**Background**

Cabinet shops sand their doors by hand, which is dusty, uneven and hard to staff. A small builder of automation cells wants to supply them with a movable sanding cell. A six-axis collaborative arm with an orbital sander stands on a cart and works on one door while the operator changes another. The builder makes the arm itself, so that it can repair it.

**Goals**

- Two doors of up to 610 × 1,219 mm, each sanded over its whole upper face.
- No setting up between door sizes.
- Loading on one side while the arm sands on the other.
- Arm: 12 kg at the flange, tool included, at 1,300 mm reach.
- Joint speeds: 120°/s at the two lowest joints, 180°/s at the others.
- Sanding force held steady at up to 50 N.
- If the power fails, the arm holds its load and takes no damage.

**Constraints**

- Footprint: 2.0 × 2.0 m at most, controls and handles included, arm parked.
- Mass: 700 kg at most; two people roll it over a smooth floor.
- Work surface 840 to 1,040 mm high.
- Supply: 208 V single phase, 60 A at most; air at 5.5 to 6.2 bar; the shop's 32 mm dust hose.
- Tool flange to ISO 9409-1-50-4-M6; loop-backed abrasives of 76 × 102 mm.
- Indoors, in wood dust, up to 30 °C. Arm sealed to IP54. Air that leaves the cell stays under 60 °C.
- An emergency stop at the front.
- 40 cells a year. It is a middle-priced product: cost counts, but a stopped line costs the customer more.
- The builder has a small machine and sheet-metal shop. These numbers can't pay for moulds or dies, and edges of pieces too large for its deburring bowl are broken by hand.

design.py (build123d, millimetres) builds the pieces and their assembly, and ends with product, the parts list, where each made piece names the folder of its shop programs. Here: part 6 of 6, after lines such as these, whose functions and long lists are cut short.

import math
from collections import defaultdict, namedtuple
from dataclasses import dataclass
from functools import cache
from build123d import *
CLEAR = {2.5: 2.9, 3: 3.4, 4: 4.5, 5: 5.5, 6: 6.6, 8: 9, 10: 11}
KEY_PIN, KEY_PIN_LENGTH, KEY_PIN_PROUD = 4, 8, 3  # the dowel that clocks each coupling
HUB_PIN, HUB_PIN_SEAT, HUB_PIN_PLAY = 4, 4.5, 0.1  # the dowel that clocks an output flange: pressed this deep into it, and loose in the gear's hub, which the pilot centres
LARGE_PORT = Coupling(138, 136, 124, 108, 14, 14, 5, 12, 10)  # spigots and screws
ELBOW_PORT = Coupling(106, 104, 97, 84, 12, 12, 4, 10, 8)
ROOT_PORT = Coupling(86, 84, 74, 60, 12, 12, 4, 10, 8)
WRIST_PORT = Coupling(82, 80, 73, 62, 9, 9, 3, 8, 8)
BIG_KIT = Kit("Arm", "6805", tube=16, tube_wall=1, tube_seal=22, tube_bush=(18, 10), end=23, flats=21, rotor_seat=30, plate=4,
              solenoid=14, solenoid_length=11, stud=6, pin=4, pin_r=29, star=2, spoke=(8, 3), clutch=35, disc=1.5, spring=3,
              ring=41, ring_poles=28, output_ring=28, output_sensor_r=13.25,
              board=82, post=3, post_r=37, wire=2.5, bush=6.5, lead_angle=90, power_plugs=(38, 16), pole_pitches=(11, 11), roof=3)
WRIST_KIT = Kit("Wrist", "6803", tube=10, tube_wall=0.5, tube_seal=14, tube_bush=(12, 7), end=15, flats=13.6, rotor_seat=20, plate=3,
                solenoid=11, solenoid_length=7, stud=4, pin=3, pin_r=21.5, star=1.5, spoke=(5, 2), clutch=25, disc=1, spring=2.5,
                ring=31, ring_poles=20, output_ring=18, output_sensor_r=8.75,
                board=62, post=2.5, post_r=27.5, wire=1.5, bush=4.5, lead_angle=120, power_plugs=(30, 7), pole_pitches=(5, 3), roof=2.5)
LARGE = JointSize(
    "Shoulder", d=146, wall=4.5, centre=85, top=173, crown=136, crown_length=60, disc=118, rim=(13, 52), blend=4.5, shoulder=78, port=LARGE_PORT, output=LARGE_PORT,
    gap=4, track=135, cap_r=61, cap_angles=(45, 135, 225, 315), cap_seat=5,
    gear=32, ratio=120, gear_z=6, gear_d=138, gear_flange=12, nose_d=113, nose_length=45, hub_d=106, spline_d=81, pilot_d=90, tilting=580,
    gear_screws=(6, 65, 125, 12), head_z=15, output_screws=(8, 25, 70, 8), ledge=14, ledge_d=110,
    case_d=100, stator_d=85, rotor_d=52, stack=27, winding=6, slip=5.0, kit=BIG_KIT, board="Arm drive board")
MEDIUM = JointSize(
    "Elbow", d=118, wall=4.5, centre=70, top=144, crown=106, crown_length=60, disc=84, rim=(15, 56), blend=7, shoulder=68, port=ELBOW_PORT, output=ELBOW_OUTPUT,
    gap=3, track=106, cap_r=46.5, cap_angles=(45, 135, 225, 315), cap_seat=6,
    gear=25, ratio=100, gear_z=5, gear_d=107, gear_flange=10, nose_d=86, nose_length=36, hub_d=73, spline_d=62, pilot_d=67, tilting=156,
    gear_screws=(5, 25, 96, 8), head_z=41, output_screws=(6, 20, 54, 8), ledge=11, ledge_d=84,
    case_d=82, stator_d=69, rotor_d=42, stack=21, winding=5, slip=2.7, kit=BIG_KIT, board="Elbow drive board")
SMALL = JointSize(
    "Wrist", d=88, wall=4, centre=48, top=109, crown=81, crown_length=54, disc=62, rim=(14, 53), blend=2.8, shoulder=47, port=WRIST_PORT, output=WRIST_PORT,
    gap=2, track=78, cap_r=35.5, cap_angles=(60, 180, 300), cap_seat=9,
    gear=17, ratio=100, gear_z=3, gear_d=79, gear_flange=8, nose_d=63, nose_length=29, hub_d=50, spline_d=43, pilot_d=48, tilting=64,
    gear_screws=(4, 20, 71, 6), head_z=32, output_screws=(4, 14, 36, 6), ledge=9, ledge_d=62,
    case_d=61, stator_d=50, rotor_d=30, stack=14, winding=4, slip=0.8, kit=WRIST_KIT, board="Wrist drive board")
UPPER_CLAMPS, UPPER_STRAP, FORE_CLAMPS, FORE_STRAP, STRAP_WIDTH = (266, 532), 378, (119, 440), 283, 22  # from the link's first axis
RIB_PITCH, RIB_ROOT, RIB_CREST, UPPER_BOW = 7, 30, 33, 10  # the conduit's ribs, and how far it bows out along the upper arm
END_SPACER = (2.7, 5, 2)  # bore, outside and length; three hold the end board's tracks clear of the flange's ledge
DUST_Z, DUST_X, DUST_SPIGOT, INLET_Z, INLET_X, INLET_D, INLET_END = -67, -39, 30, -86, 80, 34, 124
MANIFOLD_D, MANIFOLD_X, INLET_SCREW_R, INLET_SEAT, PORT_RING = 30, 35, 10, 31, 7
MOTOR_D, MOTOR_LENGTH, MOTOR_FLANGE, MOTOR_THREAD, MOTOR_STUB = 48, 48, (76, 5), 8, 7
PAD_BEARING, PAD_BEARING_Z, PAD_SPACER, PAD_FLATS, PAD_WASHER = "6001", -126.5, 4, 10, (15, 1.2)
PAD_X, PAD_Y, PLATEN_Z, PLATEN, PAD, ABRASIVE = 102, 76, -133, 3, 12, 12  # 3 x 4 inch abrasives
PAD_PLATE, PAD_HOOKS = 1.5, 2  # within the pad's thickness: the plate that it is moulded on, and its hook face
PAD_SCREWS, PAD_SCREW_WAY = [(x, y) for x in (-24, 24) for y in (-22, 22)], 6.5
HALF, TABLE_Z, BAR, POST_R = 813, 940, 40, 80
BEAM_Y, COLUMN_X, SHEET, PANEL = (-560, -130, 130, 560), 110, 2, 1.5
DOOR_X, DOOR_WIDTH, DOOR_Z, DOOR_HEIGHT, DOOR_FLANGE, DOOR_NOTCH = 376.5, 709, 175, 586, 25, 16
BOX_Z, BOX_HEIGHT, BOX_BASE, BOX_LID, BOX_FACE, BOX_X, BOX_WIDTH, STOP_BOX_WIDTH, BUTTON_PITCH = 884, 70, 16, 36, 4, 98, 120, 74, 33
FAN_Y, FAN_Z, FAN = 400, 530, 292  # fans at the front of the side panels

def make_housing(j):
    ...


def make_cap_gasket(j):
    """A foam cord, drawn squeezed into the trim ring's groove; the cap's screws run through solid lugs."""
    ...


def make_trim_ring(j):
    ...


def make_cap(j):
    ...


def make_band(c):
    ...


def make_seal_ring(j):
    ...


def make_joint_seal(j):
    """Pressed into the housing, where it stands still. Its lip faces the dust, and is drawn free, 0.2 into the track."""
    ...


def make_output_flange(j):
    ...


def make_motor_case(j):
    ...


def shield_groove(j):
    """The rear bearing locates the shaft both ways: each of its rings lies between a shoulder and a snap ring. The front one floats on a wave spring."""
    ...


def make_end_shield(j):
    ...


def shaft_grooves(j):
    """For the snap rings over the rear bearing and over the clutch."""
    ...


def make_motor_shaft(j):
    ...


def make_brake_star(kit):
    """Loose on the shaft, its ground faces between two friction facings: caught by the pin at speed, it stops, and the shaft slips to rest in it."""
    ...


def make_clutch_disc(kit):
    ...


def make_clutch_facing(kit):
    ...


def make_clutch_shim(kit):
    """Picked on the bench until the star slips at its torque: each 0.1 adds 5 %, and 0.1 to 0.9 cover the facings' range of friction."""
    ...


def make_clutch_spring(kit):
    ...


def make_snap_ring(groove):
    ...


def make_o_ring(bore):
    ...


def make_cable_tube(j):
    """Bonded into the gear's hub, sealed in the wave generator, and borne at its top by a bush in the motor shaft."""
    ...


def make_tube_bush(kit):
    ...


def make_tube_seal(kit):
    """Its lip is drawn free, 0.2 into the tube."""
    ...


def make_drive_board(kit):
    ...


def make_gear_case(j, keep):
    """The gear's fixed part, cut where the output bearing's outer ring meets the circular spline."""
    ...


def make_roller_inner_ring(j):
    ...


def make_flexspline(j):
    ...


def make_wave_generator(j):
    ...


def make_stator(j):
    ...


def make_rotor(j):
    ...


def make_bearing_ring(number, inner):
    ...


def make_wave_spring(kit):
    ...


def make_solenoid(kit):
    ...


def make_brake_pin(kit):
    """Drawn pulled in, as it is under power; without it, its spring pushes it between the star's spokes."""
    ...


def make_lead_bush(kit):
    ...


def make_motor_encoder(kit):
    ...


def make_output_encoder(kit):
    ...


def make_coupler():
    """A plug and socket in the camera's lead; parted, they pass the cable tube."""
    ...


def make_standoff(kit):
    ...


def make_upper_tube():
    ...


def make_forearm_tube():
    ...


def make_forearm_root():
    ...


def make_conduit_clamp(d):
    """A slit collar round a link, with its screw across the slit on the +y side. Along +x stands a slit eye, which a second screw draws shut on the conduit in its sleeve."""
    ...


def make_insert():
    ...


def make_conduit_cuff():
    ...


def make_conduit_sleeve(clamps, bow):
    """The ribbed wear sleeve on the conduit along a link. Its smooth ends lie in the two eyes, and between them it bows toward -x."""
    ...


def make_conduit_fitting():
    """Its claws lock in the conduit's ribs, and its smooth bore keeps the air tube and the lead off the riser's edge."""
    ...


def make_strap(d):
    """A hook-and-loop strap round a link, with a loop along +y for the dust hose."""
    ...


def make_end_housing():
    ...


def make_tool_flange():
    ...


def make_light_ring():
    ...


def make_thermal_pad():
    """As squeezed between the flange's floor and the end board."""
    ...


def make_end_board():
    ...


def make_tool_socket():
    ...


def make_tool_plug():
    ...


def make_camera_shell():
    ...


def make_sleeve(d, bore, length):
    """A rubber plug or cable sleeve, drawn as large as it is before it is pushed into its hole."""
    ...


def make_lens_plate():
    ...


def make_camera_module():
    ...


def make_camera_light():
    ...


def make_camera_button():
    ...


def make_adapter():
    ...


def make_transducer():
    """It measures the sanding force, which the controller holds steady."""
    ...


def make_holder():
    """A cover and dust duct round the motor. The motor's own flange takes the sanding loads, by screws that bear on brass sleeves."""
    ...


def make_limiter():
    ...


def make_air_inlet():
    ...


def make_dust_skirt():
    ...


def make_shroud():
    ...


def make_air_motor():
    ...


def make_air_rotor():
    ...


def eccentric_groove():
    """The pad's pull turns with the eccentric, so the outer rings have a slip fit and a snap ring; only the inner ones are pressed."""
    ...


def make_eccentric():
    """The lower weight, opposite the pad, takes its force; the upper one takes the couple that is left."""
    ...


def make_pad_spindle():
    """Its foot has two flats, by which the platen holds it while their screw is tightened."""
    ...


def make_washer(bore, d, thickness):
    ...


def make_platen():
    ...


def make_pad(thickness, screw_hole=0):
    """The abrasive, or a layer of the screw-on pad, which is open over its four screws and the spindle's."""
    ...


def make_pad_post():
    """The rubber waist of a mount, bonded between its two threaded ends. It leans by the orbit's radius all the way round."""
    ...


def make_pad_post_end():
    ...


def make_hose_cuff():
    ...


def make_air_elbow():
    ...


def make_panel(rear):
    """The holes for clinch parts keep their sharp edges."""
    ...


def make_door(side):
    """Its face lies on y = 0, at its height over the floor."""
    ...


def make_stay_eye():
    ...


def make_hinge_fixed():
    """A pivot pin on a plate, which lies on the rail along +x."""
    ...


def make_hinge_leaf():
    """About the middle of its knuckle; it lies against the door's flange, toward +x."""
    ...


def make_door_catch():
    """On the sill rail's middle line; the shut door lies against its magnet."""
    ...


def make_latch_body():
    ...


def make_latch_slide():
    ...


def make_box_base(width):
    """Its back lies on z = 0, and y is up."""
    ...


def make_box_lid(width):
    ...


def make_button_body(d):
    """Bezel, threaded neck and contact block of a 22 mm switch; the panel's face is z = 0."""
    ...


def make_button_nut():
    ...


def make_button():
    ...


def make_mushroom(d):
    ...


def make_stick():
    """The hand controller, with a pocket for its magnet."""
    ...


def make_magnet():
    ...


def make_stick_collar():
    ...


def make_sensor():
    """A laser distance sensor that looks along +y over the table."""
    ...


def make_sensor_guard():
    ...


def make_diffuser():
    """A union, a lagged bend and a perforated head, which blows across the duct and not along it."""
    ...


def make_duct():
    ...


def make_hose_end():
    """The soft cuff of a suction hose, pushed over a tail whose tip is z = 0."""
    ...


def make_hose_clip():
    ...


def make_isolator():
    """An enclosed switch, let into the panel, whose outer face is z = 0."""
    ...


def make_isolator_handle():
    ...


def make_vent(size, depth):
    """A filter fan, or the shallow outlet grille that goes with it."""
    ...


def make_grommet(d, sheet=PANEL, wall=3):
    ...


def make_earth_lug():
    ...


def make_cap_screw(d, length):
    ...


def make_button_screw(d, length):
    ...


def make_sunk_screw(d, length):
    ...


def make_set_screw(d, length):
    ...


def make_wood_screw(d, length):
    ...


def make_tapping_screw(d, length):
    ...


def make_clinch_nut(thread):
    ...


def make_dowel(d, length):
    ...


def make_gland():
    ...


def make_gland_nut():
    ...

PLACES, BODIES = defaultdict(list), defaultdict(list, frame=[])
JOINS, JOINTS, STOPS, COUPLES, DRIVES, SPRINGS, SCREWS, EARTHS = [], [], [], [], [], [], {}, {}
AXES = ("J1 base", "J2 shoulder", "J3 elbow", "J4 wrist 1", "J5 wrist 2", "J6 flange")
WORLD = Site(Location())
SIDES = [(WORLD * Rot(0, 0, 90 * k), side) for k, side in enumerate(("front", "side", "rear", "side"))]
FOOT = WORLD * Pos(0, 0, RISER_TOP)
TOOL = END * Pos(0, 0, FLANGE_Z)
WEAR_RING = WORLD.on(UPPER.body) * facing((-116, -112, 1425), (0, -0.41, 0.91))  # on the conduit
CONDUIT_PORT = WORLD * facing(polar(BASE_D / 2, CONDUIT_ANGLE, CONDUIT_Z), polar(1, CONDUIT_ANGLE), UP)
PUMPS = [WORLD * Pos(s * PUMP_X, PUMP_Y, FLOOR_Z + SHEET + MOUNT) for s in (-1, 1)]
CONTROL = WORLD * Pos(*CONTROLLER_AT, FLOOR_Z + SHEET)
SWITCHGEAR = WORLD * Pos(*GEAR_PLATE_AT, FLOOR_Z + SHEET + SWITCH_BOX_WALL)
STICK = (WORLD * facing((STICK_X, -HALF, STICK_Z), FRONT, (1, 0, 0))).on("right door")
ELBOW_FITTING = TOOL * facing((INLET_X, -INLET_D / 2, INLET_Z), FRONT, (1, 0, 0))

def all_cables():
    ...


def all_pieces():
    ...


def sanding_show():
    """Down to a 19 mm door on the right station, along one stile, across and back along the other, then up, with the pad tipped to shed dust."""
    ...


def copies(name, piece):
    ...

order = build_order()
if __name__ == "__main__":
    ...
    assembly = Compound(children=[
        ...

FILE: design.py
        *copies("Shoulder clutch spring", make_clutch_spring(LARGE.kit)),  # Shoulder clutch spring
        *copies("Arm bearing inner ring", make_bearing_ring(BIG_KIT.bearing, inner=True)),  # Arm bearing inner ring
        *copies("Arm bearing outer ring", make_bearing_ring(BIG_KIT.bearing, inner=False)),  # Arm bearing outer ring
        *copies("Arm brake solenoid", make_solenoid(BIG_KIT)),  # Arm brake solenoid
        *copies("Arm brake pin", make_brake_pin(BIG_KIT)),  # Arm brake pin
        *copies("Shoulder wave generator", make_wave_generator(LARGE)),  # Shoulder wave generator
        *copies("Shoulder lip seal", make_tube_seal(LARGE.kit)),  # Shoulder lip seal
        *copies("Shoulder flexspline", make_flexspline(LARGE)),  # Shoulder flexspline
        *copies("Shoulder output bearing inner ring", make_roller_inner_ring(LARGE)),  # Shoulder output bearing inner ring
        *copies("Arm lead bush", make_lead_bush(BIG_KIT)),  # Arm lead bush
        *copies("Arm wave spring", make_wave_spring(BIG_KIT)),  # Arm wave spring
        *copies("Arm standoff", make_standoff(BIG_KIT)),  # Arm standoff
        *copies("Arm brake star", make_brake_star(BIG_KIT)),  # Arm brake star
        *copies("Arm clutch disc", make_clutch_disc(BIG_KIT)),  # Arm clutch disc
        *copies("Arm clutch facing", make_clutch_facing(BIG_KIT)),  # Arm clutch facing
        *copies("Arm clutch shim", make_clutch_shim(BIG_KIT)),  # Arm clutch shim
        *copies("Arm clutch snap ring", make_snap_ring(shaft_grooves(LARGE)[1])),  # Arm clutch snap ring
        *copies("Arm shaft snap ring", make_snap_ring(shaft_grooves(LARGE)[0])),  # Arm shaft snap ring
        *copies("Arm shield snap ring", make_snap_ring(shield_groove(LARGE))),  # Arm shield snap ring
        *copies("Arm tube bush", make_tube_bush(BIG_KIT)),  # Arm tube bush
        *copies("Arm motor encoder ring", make_motor_encoder(BIG_KIT)),  # Arm motor encoder ring
        *copies("Shoulder circular spline", make_gear_case(LARGE, Keep.TOP)),  # Shoulder circular spline
        *copies("Shoulder output bearing outer ring", make_gear_case(LARGE, Keep.BOTTOM)),  # Shoulder output bearing outer ring
        *copies("Shoulder output flange", make_output_flange(LARGE)),  # Shoulder output flange
        *copies("Shoulder cable tube", make_cable_tube(LARGE)),  # Shoulder cable tube
        *copies("Shoulder cap", make_cap(LARGE)),  # Shoulder cap
        *copies("Shoulder trim ring", make_trim_ring(LARGE)),  # Shoulder trim ring
        *copies("Shoulder housing", make_housing(LARGE)),  # Shoulder housing
        *copies("Dowel 4x10", make_dowel(HUB_PIN, 10)),  # Dowel 4x10
        *copies("Dowel 4x8", make_dowel(KEY_PIN, KEY_PIN_LENGTH)),  # Dowel 4x8
        *copies("Shoulder seal ring", make_seal_ring(LARGE)),  # Shoulder seal ring
        *copies("Shoulder joint seal", make_joint_seal(LARGE)),  # Shoulder joint seal
        *copies("Arm output encoder ring", make_output_encoder(BIG_KIT)),  # Arm output encoder ring
        *copies("Arm drive board", make_drive_board(BIG_KIT)),  # Arm drive board
        *copies("Elbow drive board", make_drive_board(BIG_KIT)),  # Elbow drive board
        *copies("Camera lead plug", make_coupler()),  # Camera lead plug
        *copies("Shoulder cap gasket", make_cap_gasket(LARGE)),  # Shoulder cap gasket
        *copies("Shoulder joint band", make_band(LARGE.output)),  # Shoulder joint band
        *copies("Upper arm tube", make_upper_tube()),  # Upper arm tube
        *copies("Shoulder tube band", make_band(LARGE_PORT)),  # Shoulder tube band
        *copies("Upper arm conduit clamp", make_conduit_clamp(ELBOW_PORT.d)),  # Upper arm conduit clamp
        *copies("Upper arm strap", make_strap(ELBOW_PORT.d)),  # Upper arm strap
        *copies("Elbow motor shaft", make_motor_shaft(MEDIUM)),  # Elbow motor shaft
        *copies("Elbow motor case", make_motor_case(MEDIUM)),  # Elbow motor case
        *copies("Elbow end shield", make_end_shield(MEDIUM)),  # Elbow end shield
        *copies("Elbow stator", make_stator(MEDIUM)),  # Elbow stator
        *copies("Elbow rotor", make_rotor(MEDIUM)),  # Elbow rotor
        *copies("Elbow clutch spring", make_clutch_spring(MEDIUM.kit)),  # Elbow clutch spring
        *copies("Elbow wave generator", make_wave_generator(MEDIUM)),  # Elbow wave generator
        *copies("Elbow lip seal", make_tube_seal(MEDIUM.kit)),  # Elbow lip seal
        *copies("Elbow flexspline", make_flexspline(MEDIUM)),  # Elbow flexspline
        *copies("Elbow output bearing inner ring", make_roller_inner_ring(MEDIUM)),  # Elbow output bearing inner ring
        *copies("Elbow circular spline", make_gear_case(MEDIUM, Keep.TOP)),  # Elbow circular spline
        *copies("Elbow output bearing outer ring", make_gear_case(MEDIUM, Keep.BOTTOM)),  # Elbow output bearing outer ring
        *copies("Elbow output flange", make_output_flange(MEDIUM)),  # Elbow output flange
        *copies("Elbow cable tube", make_cable_tube(MEDIUM)),  # Elbow cable tube
        *copies("Elbow cap", make_cap(MEDIUM)),  # Elbow cap
        *copies("Elbow trim ring", make_trim_ring(MEDIUM)),  # Elbow trim ring
        *copies("Elbow housing", make_housing(MEDIUM)),  # Elbow housing
        *copies("Elbow seal ring", make_seal_ring(MEDIUM)),  # Elbow seal ring
        *copies("Elbow joint seal", make_joint_seal(MEDIUM)),  # Elbow joint seal
        *copies("Elbow cap gasket", make_cap_gasket(MEDIUM)),  # Elbow cap gasket
        *copies("Elbow tube band", make_band(ELBOW_PORT)),  # Elbow tube band
        *copies("Forearm root", make_forearm_root()),  # Forearm root
        *copies("Forearm tube", make_forearm_tube()),  # Forearm tube
        *copies("Root tube band", make_band(ROOT_PORT)),  # Root tube band
        *copies("Forearm conduit clamp", make_conduit_clamp(WRIST_PORT.d)),  # Forearm conduit clamp
        *copies("Conduit cuff", make_conduit_cuff()),  # Conduit cuff
        *copies("Conduit fitting", make_conduit_fitting()),  # Conduit fitting
        *copies("Upper arm conduit sleeve", make_conduit_sleeve(UPPER_CLAMPS, UPPER_BOW)),  # Upper arm conduit sleeve
        *copies("Forearm conduit sleeve", make_conduit_sleeve(FORE_CLAMPS, 0)),  # Forearm conduit sleeve
        *copies("Heat-set insert", make_insert()),  # Heat-set insert
        *copies("Forearm strap", make_strap(WRIST_PORT.d)),  # Forearm strap
        *copies("Elbow joint band", make_band(MEDIUM.output)),  # Elbow joint band
        *copies("Wrist motor shaft", make_motor_shaft(SMALL)),  # Wrist motor shaft
        *copies("Wrist motor case", make_motor_case(SMALL)),  # Wrist motor case
        *copies("Wrist end shield", make_end_shield(SMALL)),  # Wrist end shield
        *copies("Wrist stator", make_stator(SMALL)),  # Wrist stator
        *copies("Wrist rotor", make_rotor(SMALL)),  # Wrist rotor
        *copies("Wrist clutch spring", make_clutch_spring(SMALL.kit)),  # Wrist clutch spring
        *copies("Wrist bearing inner ring", make_bearing_ring(WRIST_KIT.bearing, inner=True)),  # Wrist bearing inner ring
        *copies("Wrist bearing outer ring", make_bearing_ring(WRIST_KIT.bearing, inner=False)),  # Wrist bearing outer ring
        *copies("Wrist brake solenoid", make_solenoid(WRIST_KIT)),  # Wrist brake solenoid
        *copies("Wrist brake pin", make_brake_pin(WRIST_KIT)),  # Wrist brake pin
        *copies("Wrist wave generator", make_wave_generator(SMALL)),  # Wrist wave generator
        *copies("Wrist lip seal", make_tube_seal(SMALL.kit)),  # Wrist lip seal
        *copies("Wrist flexspline", make_flexspline(SMALL)),  # Wrist flexspline
        *copies("Wrist output bearing inner ring", make_roller_inner_ring(SMALL)),  # Wrist output bearing inner ring
        *copies("Wrist lead bush", make_lead_bush(WRIST_KIT)),  # Wrist lead bush
        *copies("Wrist wave spring", make_wave_spring(WRIST_KIT)),  # Wrist wave spring
        *copies("Wrist standoff", make_standoff(WRIST_KIT)),  # Wrist standoff
        *copies("Wrist brake star", make_brake_star(WRIST_KIT)),  # Wrist brake star
        *copies("Wrist clutch disc", make_clutch_disc(WRIST_KIT)),  # Wrist clutch disc
        *copies("Wrist clutch facing", make_clutch_facing(WRIST_KIT)),  # Wrist clutch facing
        *copies("Wrist clutch shim", make_clutch_shim(WRIST_KIT)),  # Wrist clutch shim
        *copies("Wrist clutch snap ring", make_snap_ring(shaft_grooves(SMALL)[1])),  # Wrist clutch snap ring
        *copies("Wrist shaft snap ring", make_snap_ring(shaft_grooves(SMALL)[0])),  # Wrist shaft snap ring
        *copies("Wrist shield snap ring", make_snap_ring(shield_groove(SMALL))),  # Wrist shield snap ring
        *copies("Wrist tube bush", make_tube_bush(WRIST_KIT)),  # Wrist tube bush
        *copies("Wrist motor encoder ring", make_motor_encoder(WRIST_KIT)),  # Wrist motor encoder ring
        *copies("Wrist circular spline", make_gear_case(SMALL, Keep.TOP)),  # Wrist circular spline
        *copies("Wrist output bearing outer ring", make_gear_case(SMALL, Keep.BOTTOM)),  # Wrist output bearing outer ring
        *copies("Wrist output flange", make_output_flange(SMALL)),  # Wrist output flange
        *copies("Wrist cable tube", make_cable_tube(SMALL)),  # Wrist cable tube
        *copies("Wrist cap", make_cap(SMALL)),  # Wrist cap
        *copies("Wrist trim ring", make_trim_ring(SMALL)),  # Wrist trim ring
        *copies("Wrist housing", make_housing(SMALL)),  # Wrist housing
        *copies("Wrist seal ring", make_seal_ring(SMALL)),  # Wrist seal ring
        *copies("Wrist joint seal", make_joint_seal(SMALL)),  # Wrist joint seal
        *copies("Wrist output encoder ring", make_output_encoder(WRIST_KIT)),  # Wrist output encoder ring
        *copies("Wrist drive board", make_drive_board(WRIST_KIT)),  # Wrist drive board
        *copies("Wrist cap gasket", make_cap_gasket(SMALL)),  # Wrist cap gasket
        *copies("Wrist tube band", make_band(WRIST_PORT)),  # Wrist tube band
        *copies("Wrist joint band", make_band(SMALL.output)),  # Wrist joint band
        *copies("End housing", make_end_housing()),  # End housing
        *copies("Tool flange", make_tool_flange()),  # Tool flange
        *copies("Camera shell", make_camera_shell()),  # Camera shell
        *copies("Lens plate", make_lens_plate()),  # Lens plate
        *copies("Tool socket", make_tool_socket()),  # Tool socket
        *copies("Tool plug", make_tool_plug()),  # Tool plug
        *copies("End board", make_end_board()),  # End board
        *copies("End board spacer", make_washer(*END_SPACER)),  # End board spacer
        *copies("Thermal pad", make_thermal_pad()),  # Thermal pad
        *copies("Light ring", make_light_ring()),  # Light ring
        *copies("Camera plug", make_sleeve(8, 0, 4)),  # Camera plug
        *copies("Camera button", make_camera_button()),  # Camera button
        *copies("Camera module", make_camera_module()),  # Camera module
        *copies("Camera light", make_camera_light()),  # Camera light
        *copies("Sander holder", make_holder()),  # Sander holder
        *copies("Eccentric", make_eccentric()),  # Eccentric
        *copies("Pad spindle", make_pad_spindle()),  # Pad spindle
        *copies("Platen", make_platen()),  # Platen
        *copies("Air motor", make_air_motor()),  # Air motor
        *copies("Air motor rotor", make_air_rotor()),  # Air motor rotor
        *copies("Pad post", make_pad_post()),  # Pad post
        *copies("Pad post end", make_pad_post_end()),  # Pad post end
        *copies("Pad bearing outer ring", make_bearing_ring(PAD_BEARING, inner=False)),  # Pad bearing outer ring
        *copies("Pad bearing inner ring", make_bearing_ring(PAD_BEARING, inner=True)),  # Pad bearing inner ring
        *copies("Pad bearing spacer", make_washer(12.1, 16, PAD_SPACER)),  # Pad bearing spacer
        *copies("Pad snap ring", make_snap_ring(eccentric_groove())),  # Pad snap ring
        *copies("Pad washer", make_washer(5.3, *PAD_WASHER)),  # Pad washer
        *copies("Pad nut", make_clinch_nut(3)),  # Pad nut
        *copies("Backing plate", make_pad(PAD_PLATE, CLEAR[3])),  # Backing plate
        *copies("Backing pad", make_pad(PAD - PAD_PLATE - PAD_HOOKS, PAD_SCREW_WAY)),  # Backing pad
        *copies("Hook face", make_pad(PAD_HOOKS, PAD_SCREW_WAY)),  # Hook face
        *copies("Dust shroud", make_shroud()),  # Dust shroud
        *copies("Tool adapter", make_adapter()),  # Tool adapter
        *copies("Force transducer", make_transducer()),  # Force transducer
        *copies("Compression limiter", make_limiter()),  # Compression limiter
        *copies("Port O-ring", make_o_ring(PORT_RING)),  # Port O-ring
        *copies("Air inlet", make_air_inlet()),  # Air inlet
        *copies("Dust skirt", make_dust_skirt()),  # Dust skirt
        *copies("Abrasive", make_pad(ABRASIVE)),  # Abrasive
        *copies("Hose cuff", make_hose_cuff()),  # Hose cuff
        *copies("Air elbow", make_air_elbow()),  # Air elbow
        *copies("Button box lid", make_box_lid(BOX_WIDTH)),  # Button box lid
        *copies("Button switch", make_button_body(29)),  # Button switch
        *copies("Green button", make_button()),  # Green button
        *copies("Switch nut", make_button_nut()),  # Switch nut
        *copies("Rail sleeve", make_sleeve(8, 4.4, BAR)),  # Rail sleeve
        *copies("Button box base", make_box_base(BOX_WIDTH)),  # Button box base
        *copies("Stop box lid", make_box_lid(STOP_BOX_WIDTH)),  # Stop box lid
        *copies("Stop switch", make_button_body(34)),  # Stop switch
        *copies("Stop mushroom", make_mushroom(38)),  # Stop mushroom
        *copies("Stop box base", make_box_base(STOP_BOX_WIDTH)),  # Stop box base
        *copies("Sensor guard", make_sensor_guard()),  # Sensor guard
        *copies("Door sensor", make_sensor()),  # Door sensor
        *copies("Side panel", make_panel(rear=False)),  # Side panel
        *copies("Rear panel", make_panel(rear=True)),  # Rear panel
        *copies("Filter fan", make_vent(FAN, 130)),  # Filter fan
        *copies("Air grommet", make_grommet(20)),  # Air grommet
        *copies("Hose grommet", make_grommet(40)),  # Hose grommet
        *copies("Exhaust diffuser", make_diffuser()),  # Exhaust diffuser
        *copies("Exhaust duct", make_duct()),  # Exhaust duct
        *copies("Suction hose cuff", make_hose_end()),  # Suction hose cuff
        *copies("Hose clip", make_hose_clip()),  # Hose clip
        *copies("Main switch", make_isolator()),  # Main switch
        *copies("Main switch handle", make_isolator_handle()),  # Main switch handle
        *copies("Mains gland", make_gland()),  # Mains gland
        *copies("Gland nut", make_gland_nut()),  # Gland nut
        *copies("Door", make_door(1)),  # Door
        *copies("Left door", make_door(-1)),  # Left door
        *copies("Door catch", make_door_catch()),  # Door catch
        *copies("Stay lug", make_earth_lug()),  # Stay lug
        *copies("Hinge", make_hinge_fixed()),  # Hinge
        *copies("Hinge leaf", make_hinge_leaf()),  # Hinge leaf
        *copies("Stay eye", make_stay_eye()),  # Stay eye

        *copies("Door grommet", make_grommet(DOOR_NOTCH, SHEET)),  # Door grommet
        *copies("Latch", make_latch_body()),  # Latch
        *copies("Latch slide", make_latch_slide()),  # Latch slide
        *copies("Hand controller", make_stick()),  # Hand controller
        *copies("Hand stop collar", make_stick_collar()),  # Hand stop collar
        *copies("Hand stop mushroom", make_mushroom(30)),  # Hand stop mushroom
        *copies("Magnet", make_magnet()),  # Magnet
        *copies("Button screw M3x8", make_button_screw(3, 8)),  # Button screw M3x8
        *copies("Button screw M4x6", make_button_screw(4, 6)),  # Button screw M4x6
        *copies("Button screw M4x8", make_button_screw(4, 8)),  # Button screw M4x8
        *copies("Button screw M5x10", make_button_screw(5, 10)),  # Button screw M5x10
        *copies("Button screw M5x12", make_button_screw(5, 12)),  # Button screw M5x12
        *copies("Button screw M6x12", make_button_screw(6, 12)),  # Button screw M6x12
        *copies("Button screw M8x60", make_button_screw(8, 60)),  # Button screw M8x60
        *copies("Cap screw M10x35", make_cap_screw(10, 35)),  # Cap screw M10x35
        *copies("Cap screw M2.5x10", make_cap_screw(2.5, 10)),  # Cap screw M2.5x10
        *copies("Cap screw M2.5x6", make_cap_screw(2.5, 6)),  # Cap screw M2.5x6
        *copies("Cap screw M2.5x8", make_cap_screw(2.5, 8)),  # Cap screw M2.5x8
        *copies("Cap screw M3x10", make_cap_screw(3, 10)),  # Cap screw M3x10
        *copies("Cap screw M3x25", make_cap_screw(3, 25)),  # Cap screw M3x25
        *copies("Cap screw M3x50", make_cap_screw(3, 50)),  # Cap screw M3x50
        *copies("Cap screw M3x6", make_cap_screw(3, 6)),  # Cap screw M3x6
        *copies("Cap screw M4x14", make_cap_screw(4, 14)),  # Cap screw M4x14
        *copies("Cap screw M4x20", make_cap_screw(4, 20)),  # Cap screw M4x20
        *copies("Cap screw M5x16", make_cap_screw(5, 16)),  # Cap screw M5x16
        *copies("Cap screw M5x25", make_cap_screw(5, 25)),  # Cap screw M5x25
        *copies("Cap screw M5x60", make_cap_screw(5, 60)),  # Cap screw M5x60
        *copies("Cap screw M6x14", make_cap_screw(6, 14)),  # Cap screw M6x14
        *copies("Cap screw M6x16", make_cap_screw(6, 16)),  # Cap screw M6x16
        *copies("Cap screw M6x20", make_cap_screw(6, 20)),  # Cap screw M6x20
        *copies("Cap screw M6x65", make_cap_screw(6, 65)),  # Cap screw M6x65
        *copies("Cap screw M8x100", make_cap_screw(8, 100)),  # Cap screw M8x100
        *copies("Cap screw M8x130", make_cap_screw(8, 130)),  # Cap screw M8x130
        *copies("Cap screw M8x25", make_cap_screw(8, 25)),  # Cap screw M8x25
        *copies("Set screw M2x4", make_set_screw(2, 4)),  # Set screw M2x4
        *copies("Set screw M4x6", make_set_screw(4, 6)),  # Set screw M4x6
        *copies("Sunk screw M3x20", make_sunk_screw(3, 20)),  # Sunk screw M3x20
        *copies("Sunk screw M3x8", make_sunk_screw(3, 8)),  # Sunk screw M3x8
        *copies("Sunk screw M4x10", make_sunk_screw(4, 10)),  # Sunk screw M4x10
        *copies("Sunk screw M5x12", make_sunk_screw(5, 12)),  # Sunk screw M5x12
        *copies("Sunk screw M6x16", make_sunk_screw(6, 16)),  # Sunk screw M6x16
        *copies("Sunk screw M6x35", make_sunk_screw(6, 35)),  # Sunk screw M6x35
        *copies("Tapping screw 2.9x13", make_tapping_screw(2.9, 13)),  # Tapping screw 2.9x13
        *copies("Tapping screw 2.9x38", make_tapping_screw(2.9, 38)),  # Tapping screw 2.9x38
        *copies("Tapping screw 3.5x25", make_tapping_screw(3.5, 25)),  # Tapping screw 3.5x25
        *copies("Wood screw 4x30", make_wood_screw(4, 30)),  # Wood screw 4x30
        *copies("Wood screw 4x35", make_wood_screw(4, 35)),  # Wood screw 4x35
    ])

    product = {
        "name": "Cabinet-door sanding cell with a six-axis collaborative arm",
        "yearly": 40,
        "pieces": all_pieces(),
        "bodies": dict(BODIES),
        "joins": JOINS,
        # The ranges are the bare arm's. In the cell, its program keeps to the part of them that the table and the hoses allow
        "joints": sorted(JOINTS, key=lambda joint: (joint["name"] not in AXES, "latch" in joint["name"])),
        "stops": STOPS,
        "couples": COUPLES,
        "springs": SPRINGS,
        "drives": DRIVES,
        "tools": [{"on": "Tool flange-1", "at": TOOL.point(), "payload_kg": 12}],
        # 208 V, 54 A at most, from the 3 x 25 mm2 cord, the lockable main switch and the 80 A breaker. Through the contactor and a 32 A breaker each to the two inverters
        #   (22 A in, for a 3 kW pump with 11 A a phase); through the 16 A control breaker (10 A) to the controller, the 24 V supply and, by the terminals, the two fans.
        #   The fans blow fresh air past the controller and the switch box first, then over the pumps and out by the hatches and the two ducts: 6.5 kW at 1300 m3/h, 15 K.
        # 48 V, 6 A typically and 31 A at most, from the controller, whose planner keeps the joints' sum under that: arm cable, base socket, the 40 A fuse on J1's board, then the red
        #   and the black wire (thin ETFE) from board to board, J1 to J6 and the end board, with the violet bus lead beside them.
        #   Up to J3 they are 4 mm2, with ring lugs on 50 A screw terminals: M4 for plus and M3 for minus, so that they can't be crossed. The lugs, 8 wide, pass the 14 mm tubes.
        #   From J3 on they are 1.3 mm2, behind a slow fuse at each outlet: 15 A at J3 (11 A rated there), 10 A at the wrist (7.4 A). Each of these leads has an XT30 plug (15 A) at its far end,
        #   which passes no tube. Its near end is threaded up the tube: lugs at J3, and at the wrist crimped Micro-Fit contacts (10.5 A), 3 across, which click into their keyed plug and out again.
        #   Each drive board feeds its motor by three orange wires (peak 30 A at J1 and J2 and 20 A at J3, 2.5 mm2 on 32 A terminals; 7.3 A at the wrist) and its brake solenoid by two blue ones (0.04 A);
        #   it reads both encoder rings with two sensors on its underside, and each phase's current with a shunt and its amplifier.
        # 24 V, 1.5 A, from the end board: tool sockets; from one of them the sander's air valve, from the rear one the force transducer, which the board reads, as it does the camera buttons.
        # 5 V, 0.5 A, from the end board's own regulator: camera and its light, by a 0.15 m lead that drops 0.05 V. The grey lead through the arm carries only the camera's data.
        # 24 V, 5 A, from the rail supply: through the fused terminals to the box's fan, and to the vacuum valves, vacuum switches, inverters' run and fault contacts, thermostat,
        #   door sensors and green buttons, which the controller switches and reads. It sands only while that station's vacuum switch is closed.
        # Earth: from the earth block 10 mm2 each to the inverters, pumps, switch box and its plate, and 6 mm2 each to the floor, deck, three panels and two doors.
        #   The floor's four screws bond the frame through its bare threads; pumps, fans, controller and arm have an earth core in their cables.
        # Stops: the front button (yellow lead) and the hand controller's open both channels of the safety relay and the controller. The drives brake; then it cuts the 48 V,
        #   so that the brake pins spring out and the air valve vents the sander. The contactor drops after a delay, when the pad is still.
        #   If the power fails in a move, the pins catch the stars at speed, and the clutches bring the joints to rest at 600, 270 and 80 N m;
        #   the gears bear 892, 369 and 143 N m for such moments, and the full load at full reach weighs on J2 and J3 with 297 and 133.
        "cables": all_cables(),
        "order": order,
        "show": sanding_show(),
        "carries": [{"on": ["Table skin-1"], "newtons": 200}, {"on": ["Table skin-2"], "newtons": 200}],  # a door and the sanding force on each station
        "spec": {"size": [2 * HALF, 2 * HALF, None], "grams": 550000, "volts": 208, "watts": 9300,
                 "flows": [{"of": "air", "bar": 6.2, "in": ELBOW_FITTING.point((6, 0, 12)), "out": TOOL.point((-MOTOR_D / 2 - 2, 0, INLET_Z)), "bore": 5}]},
    }
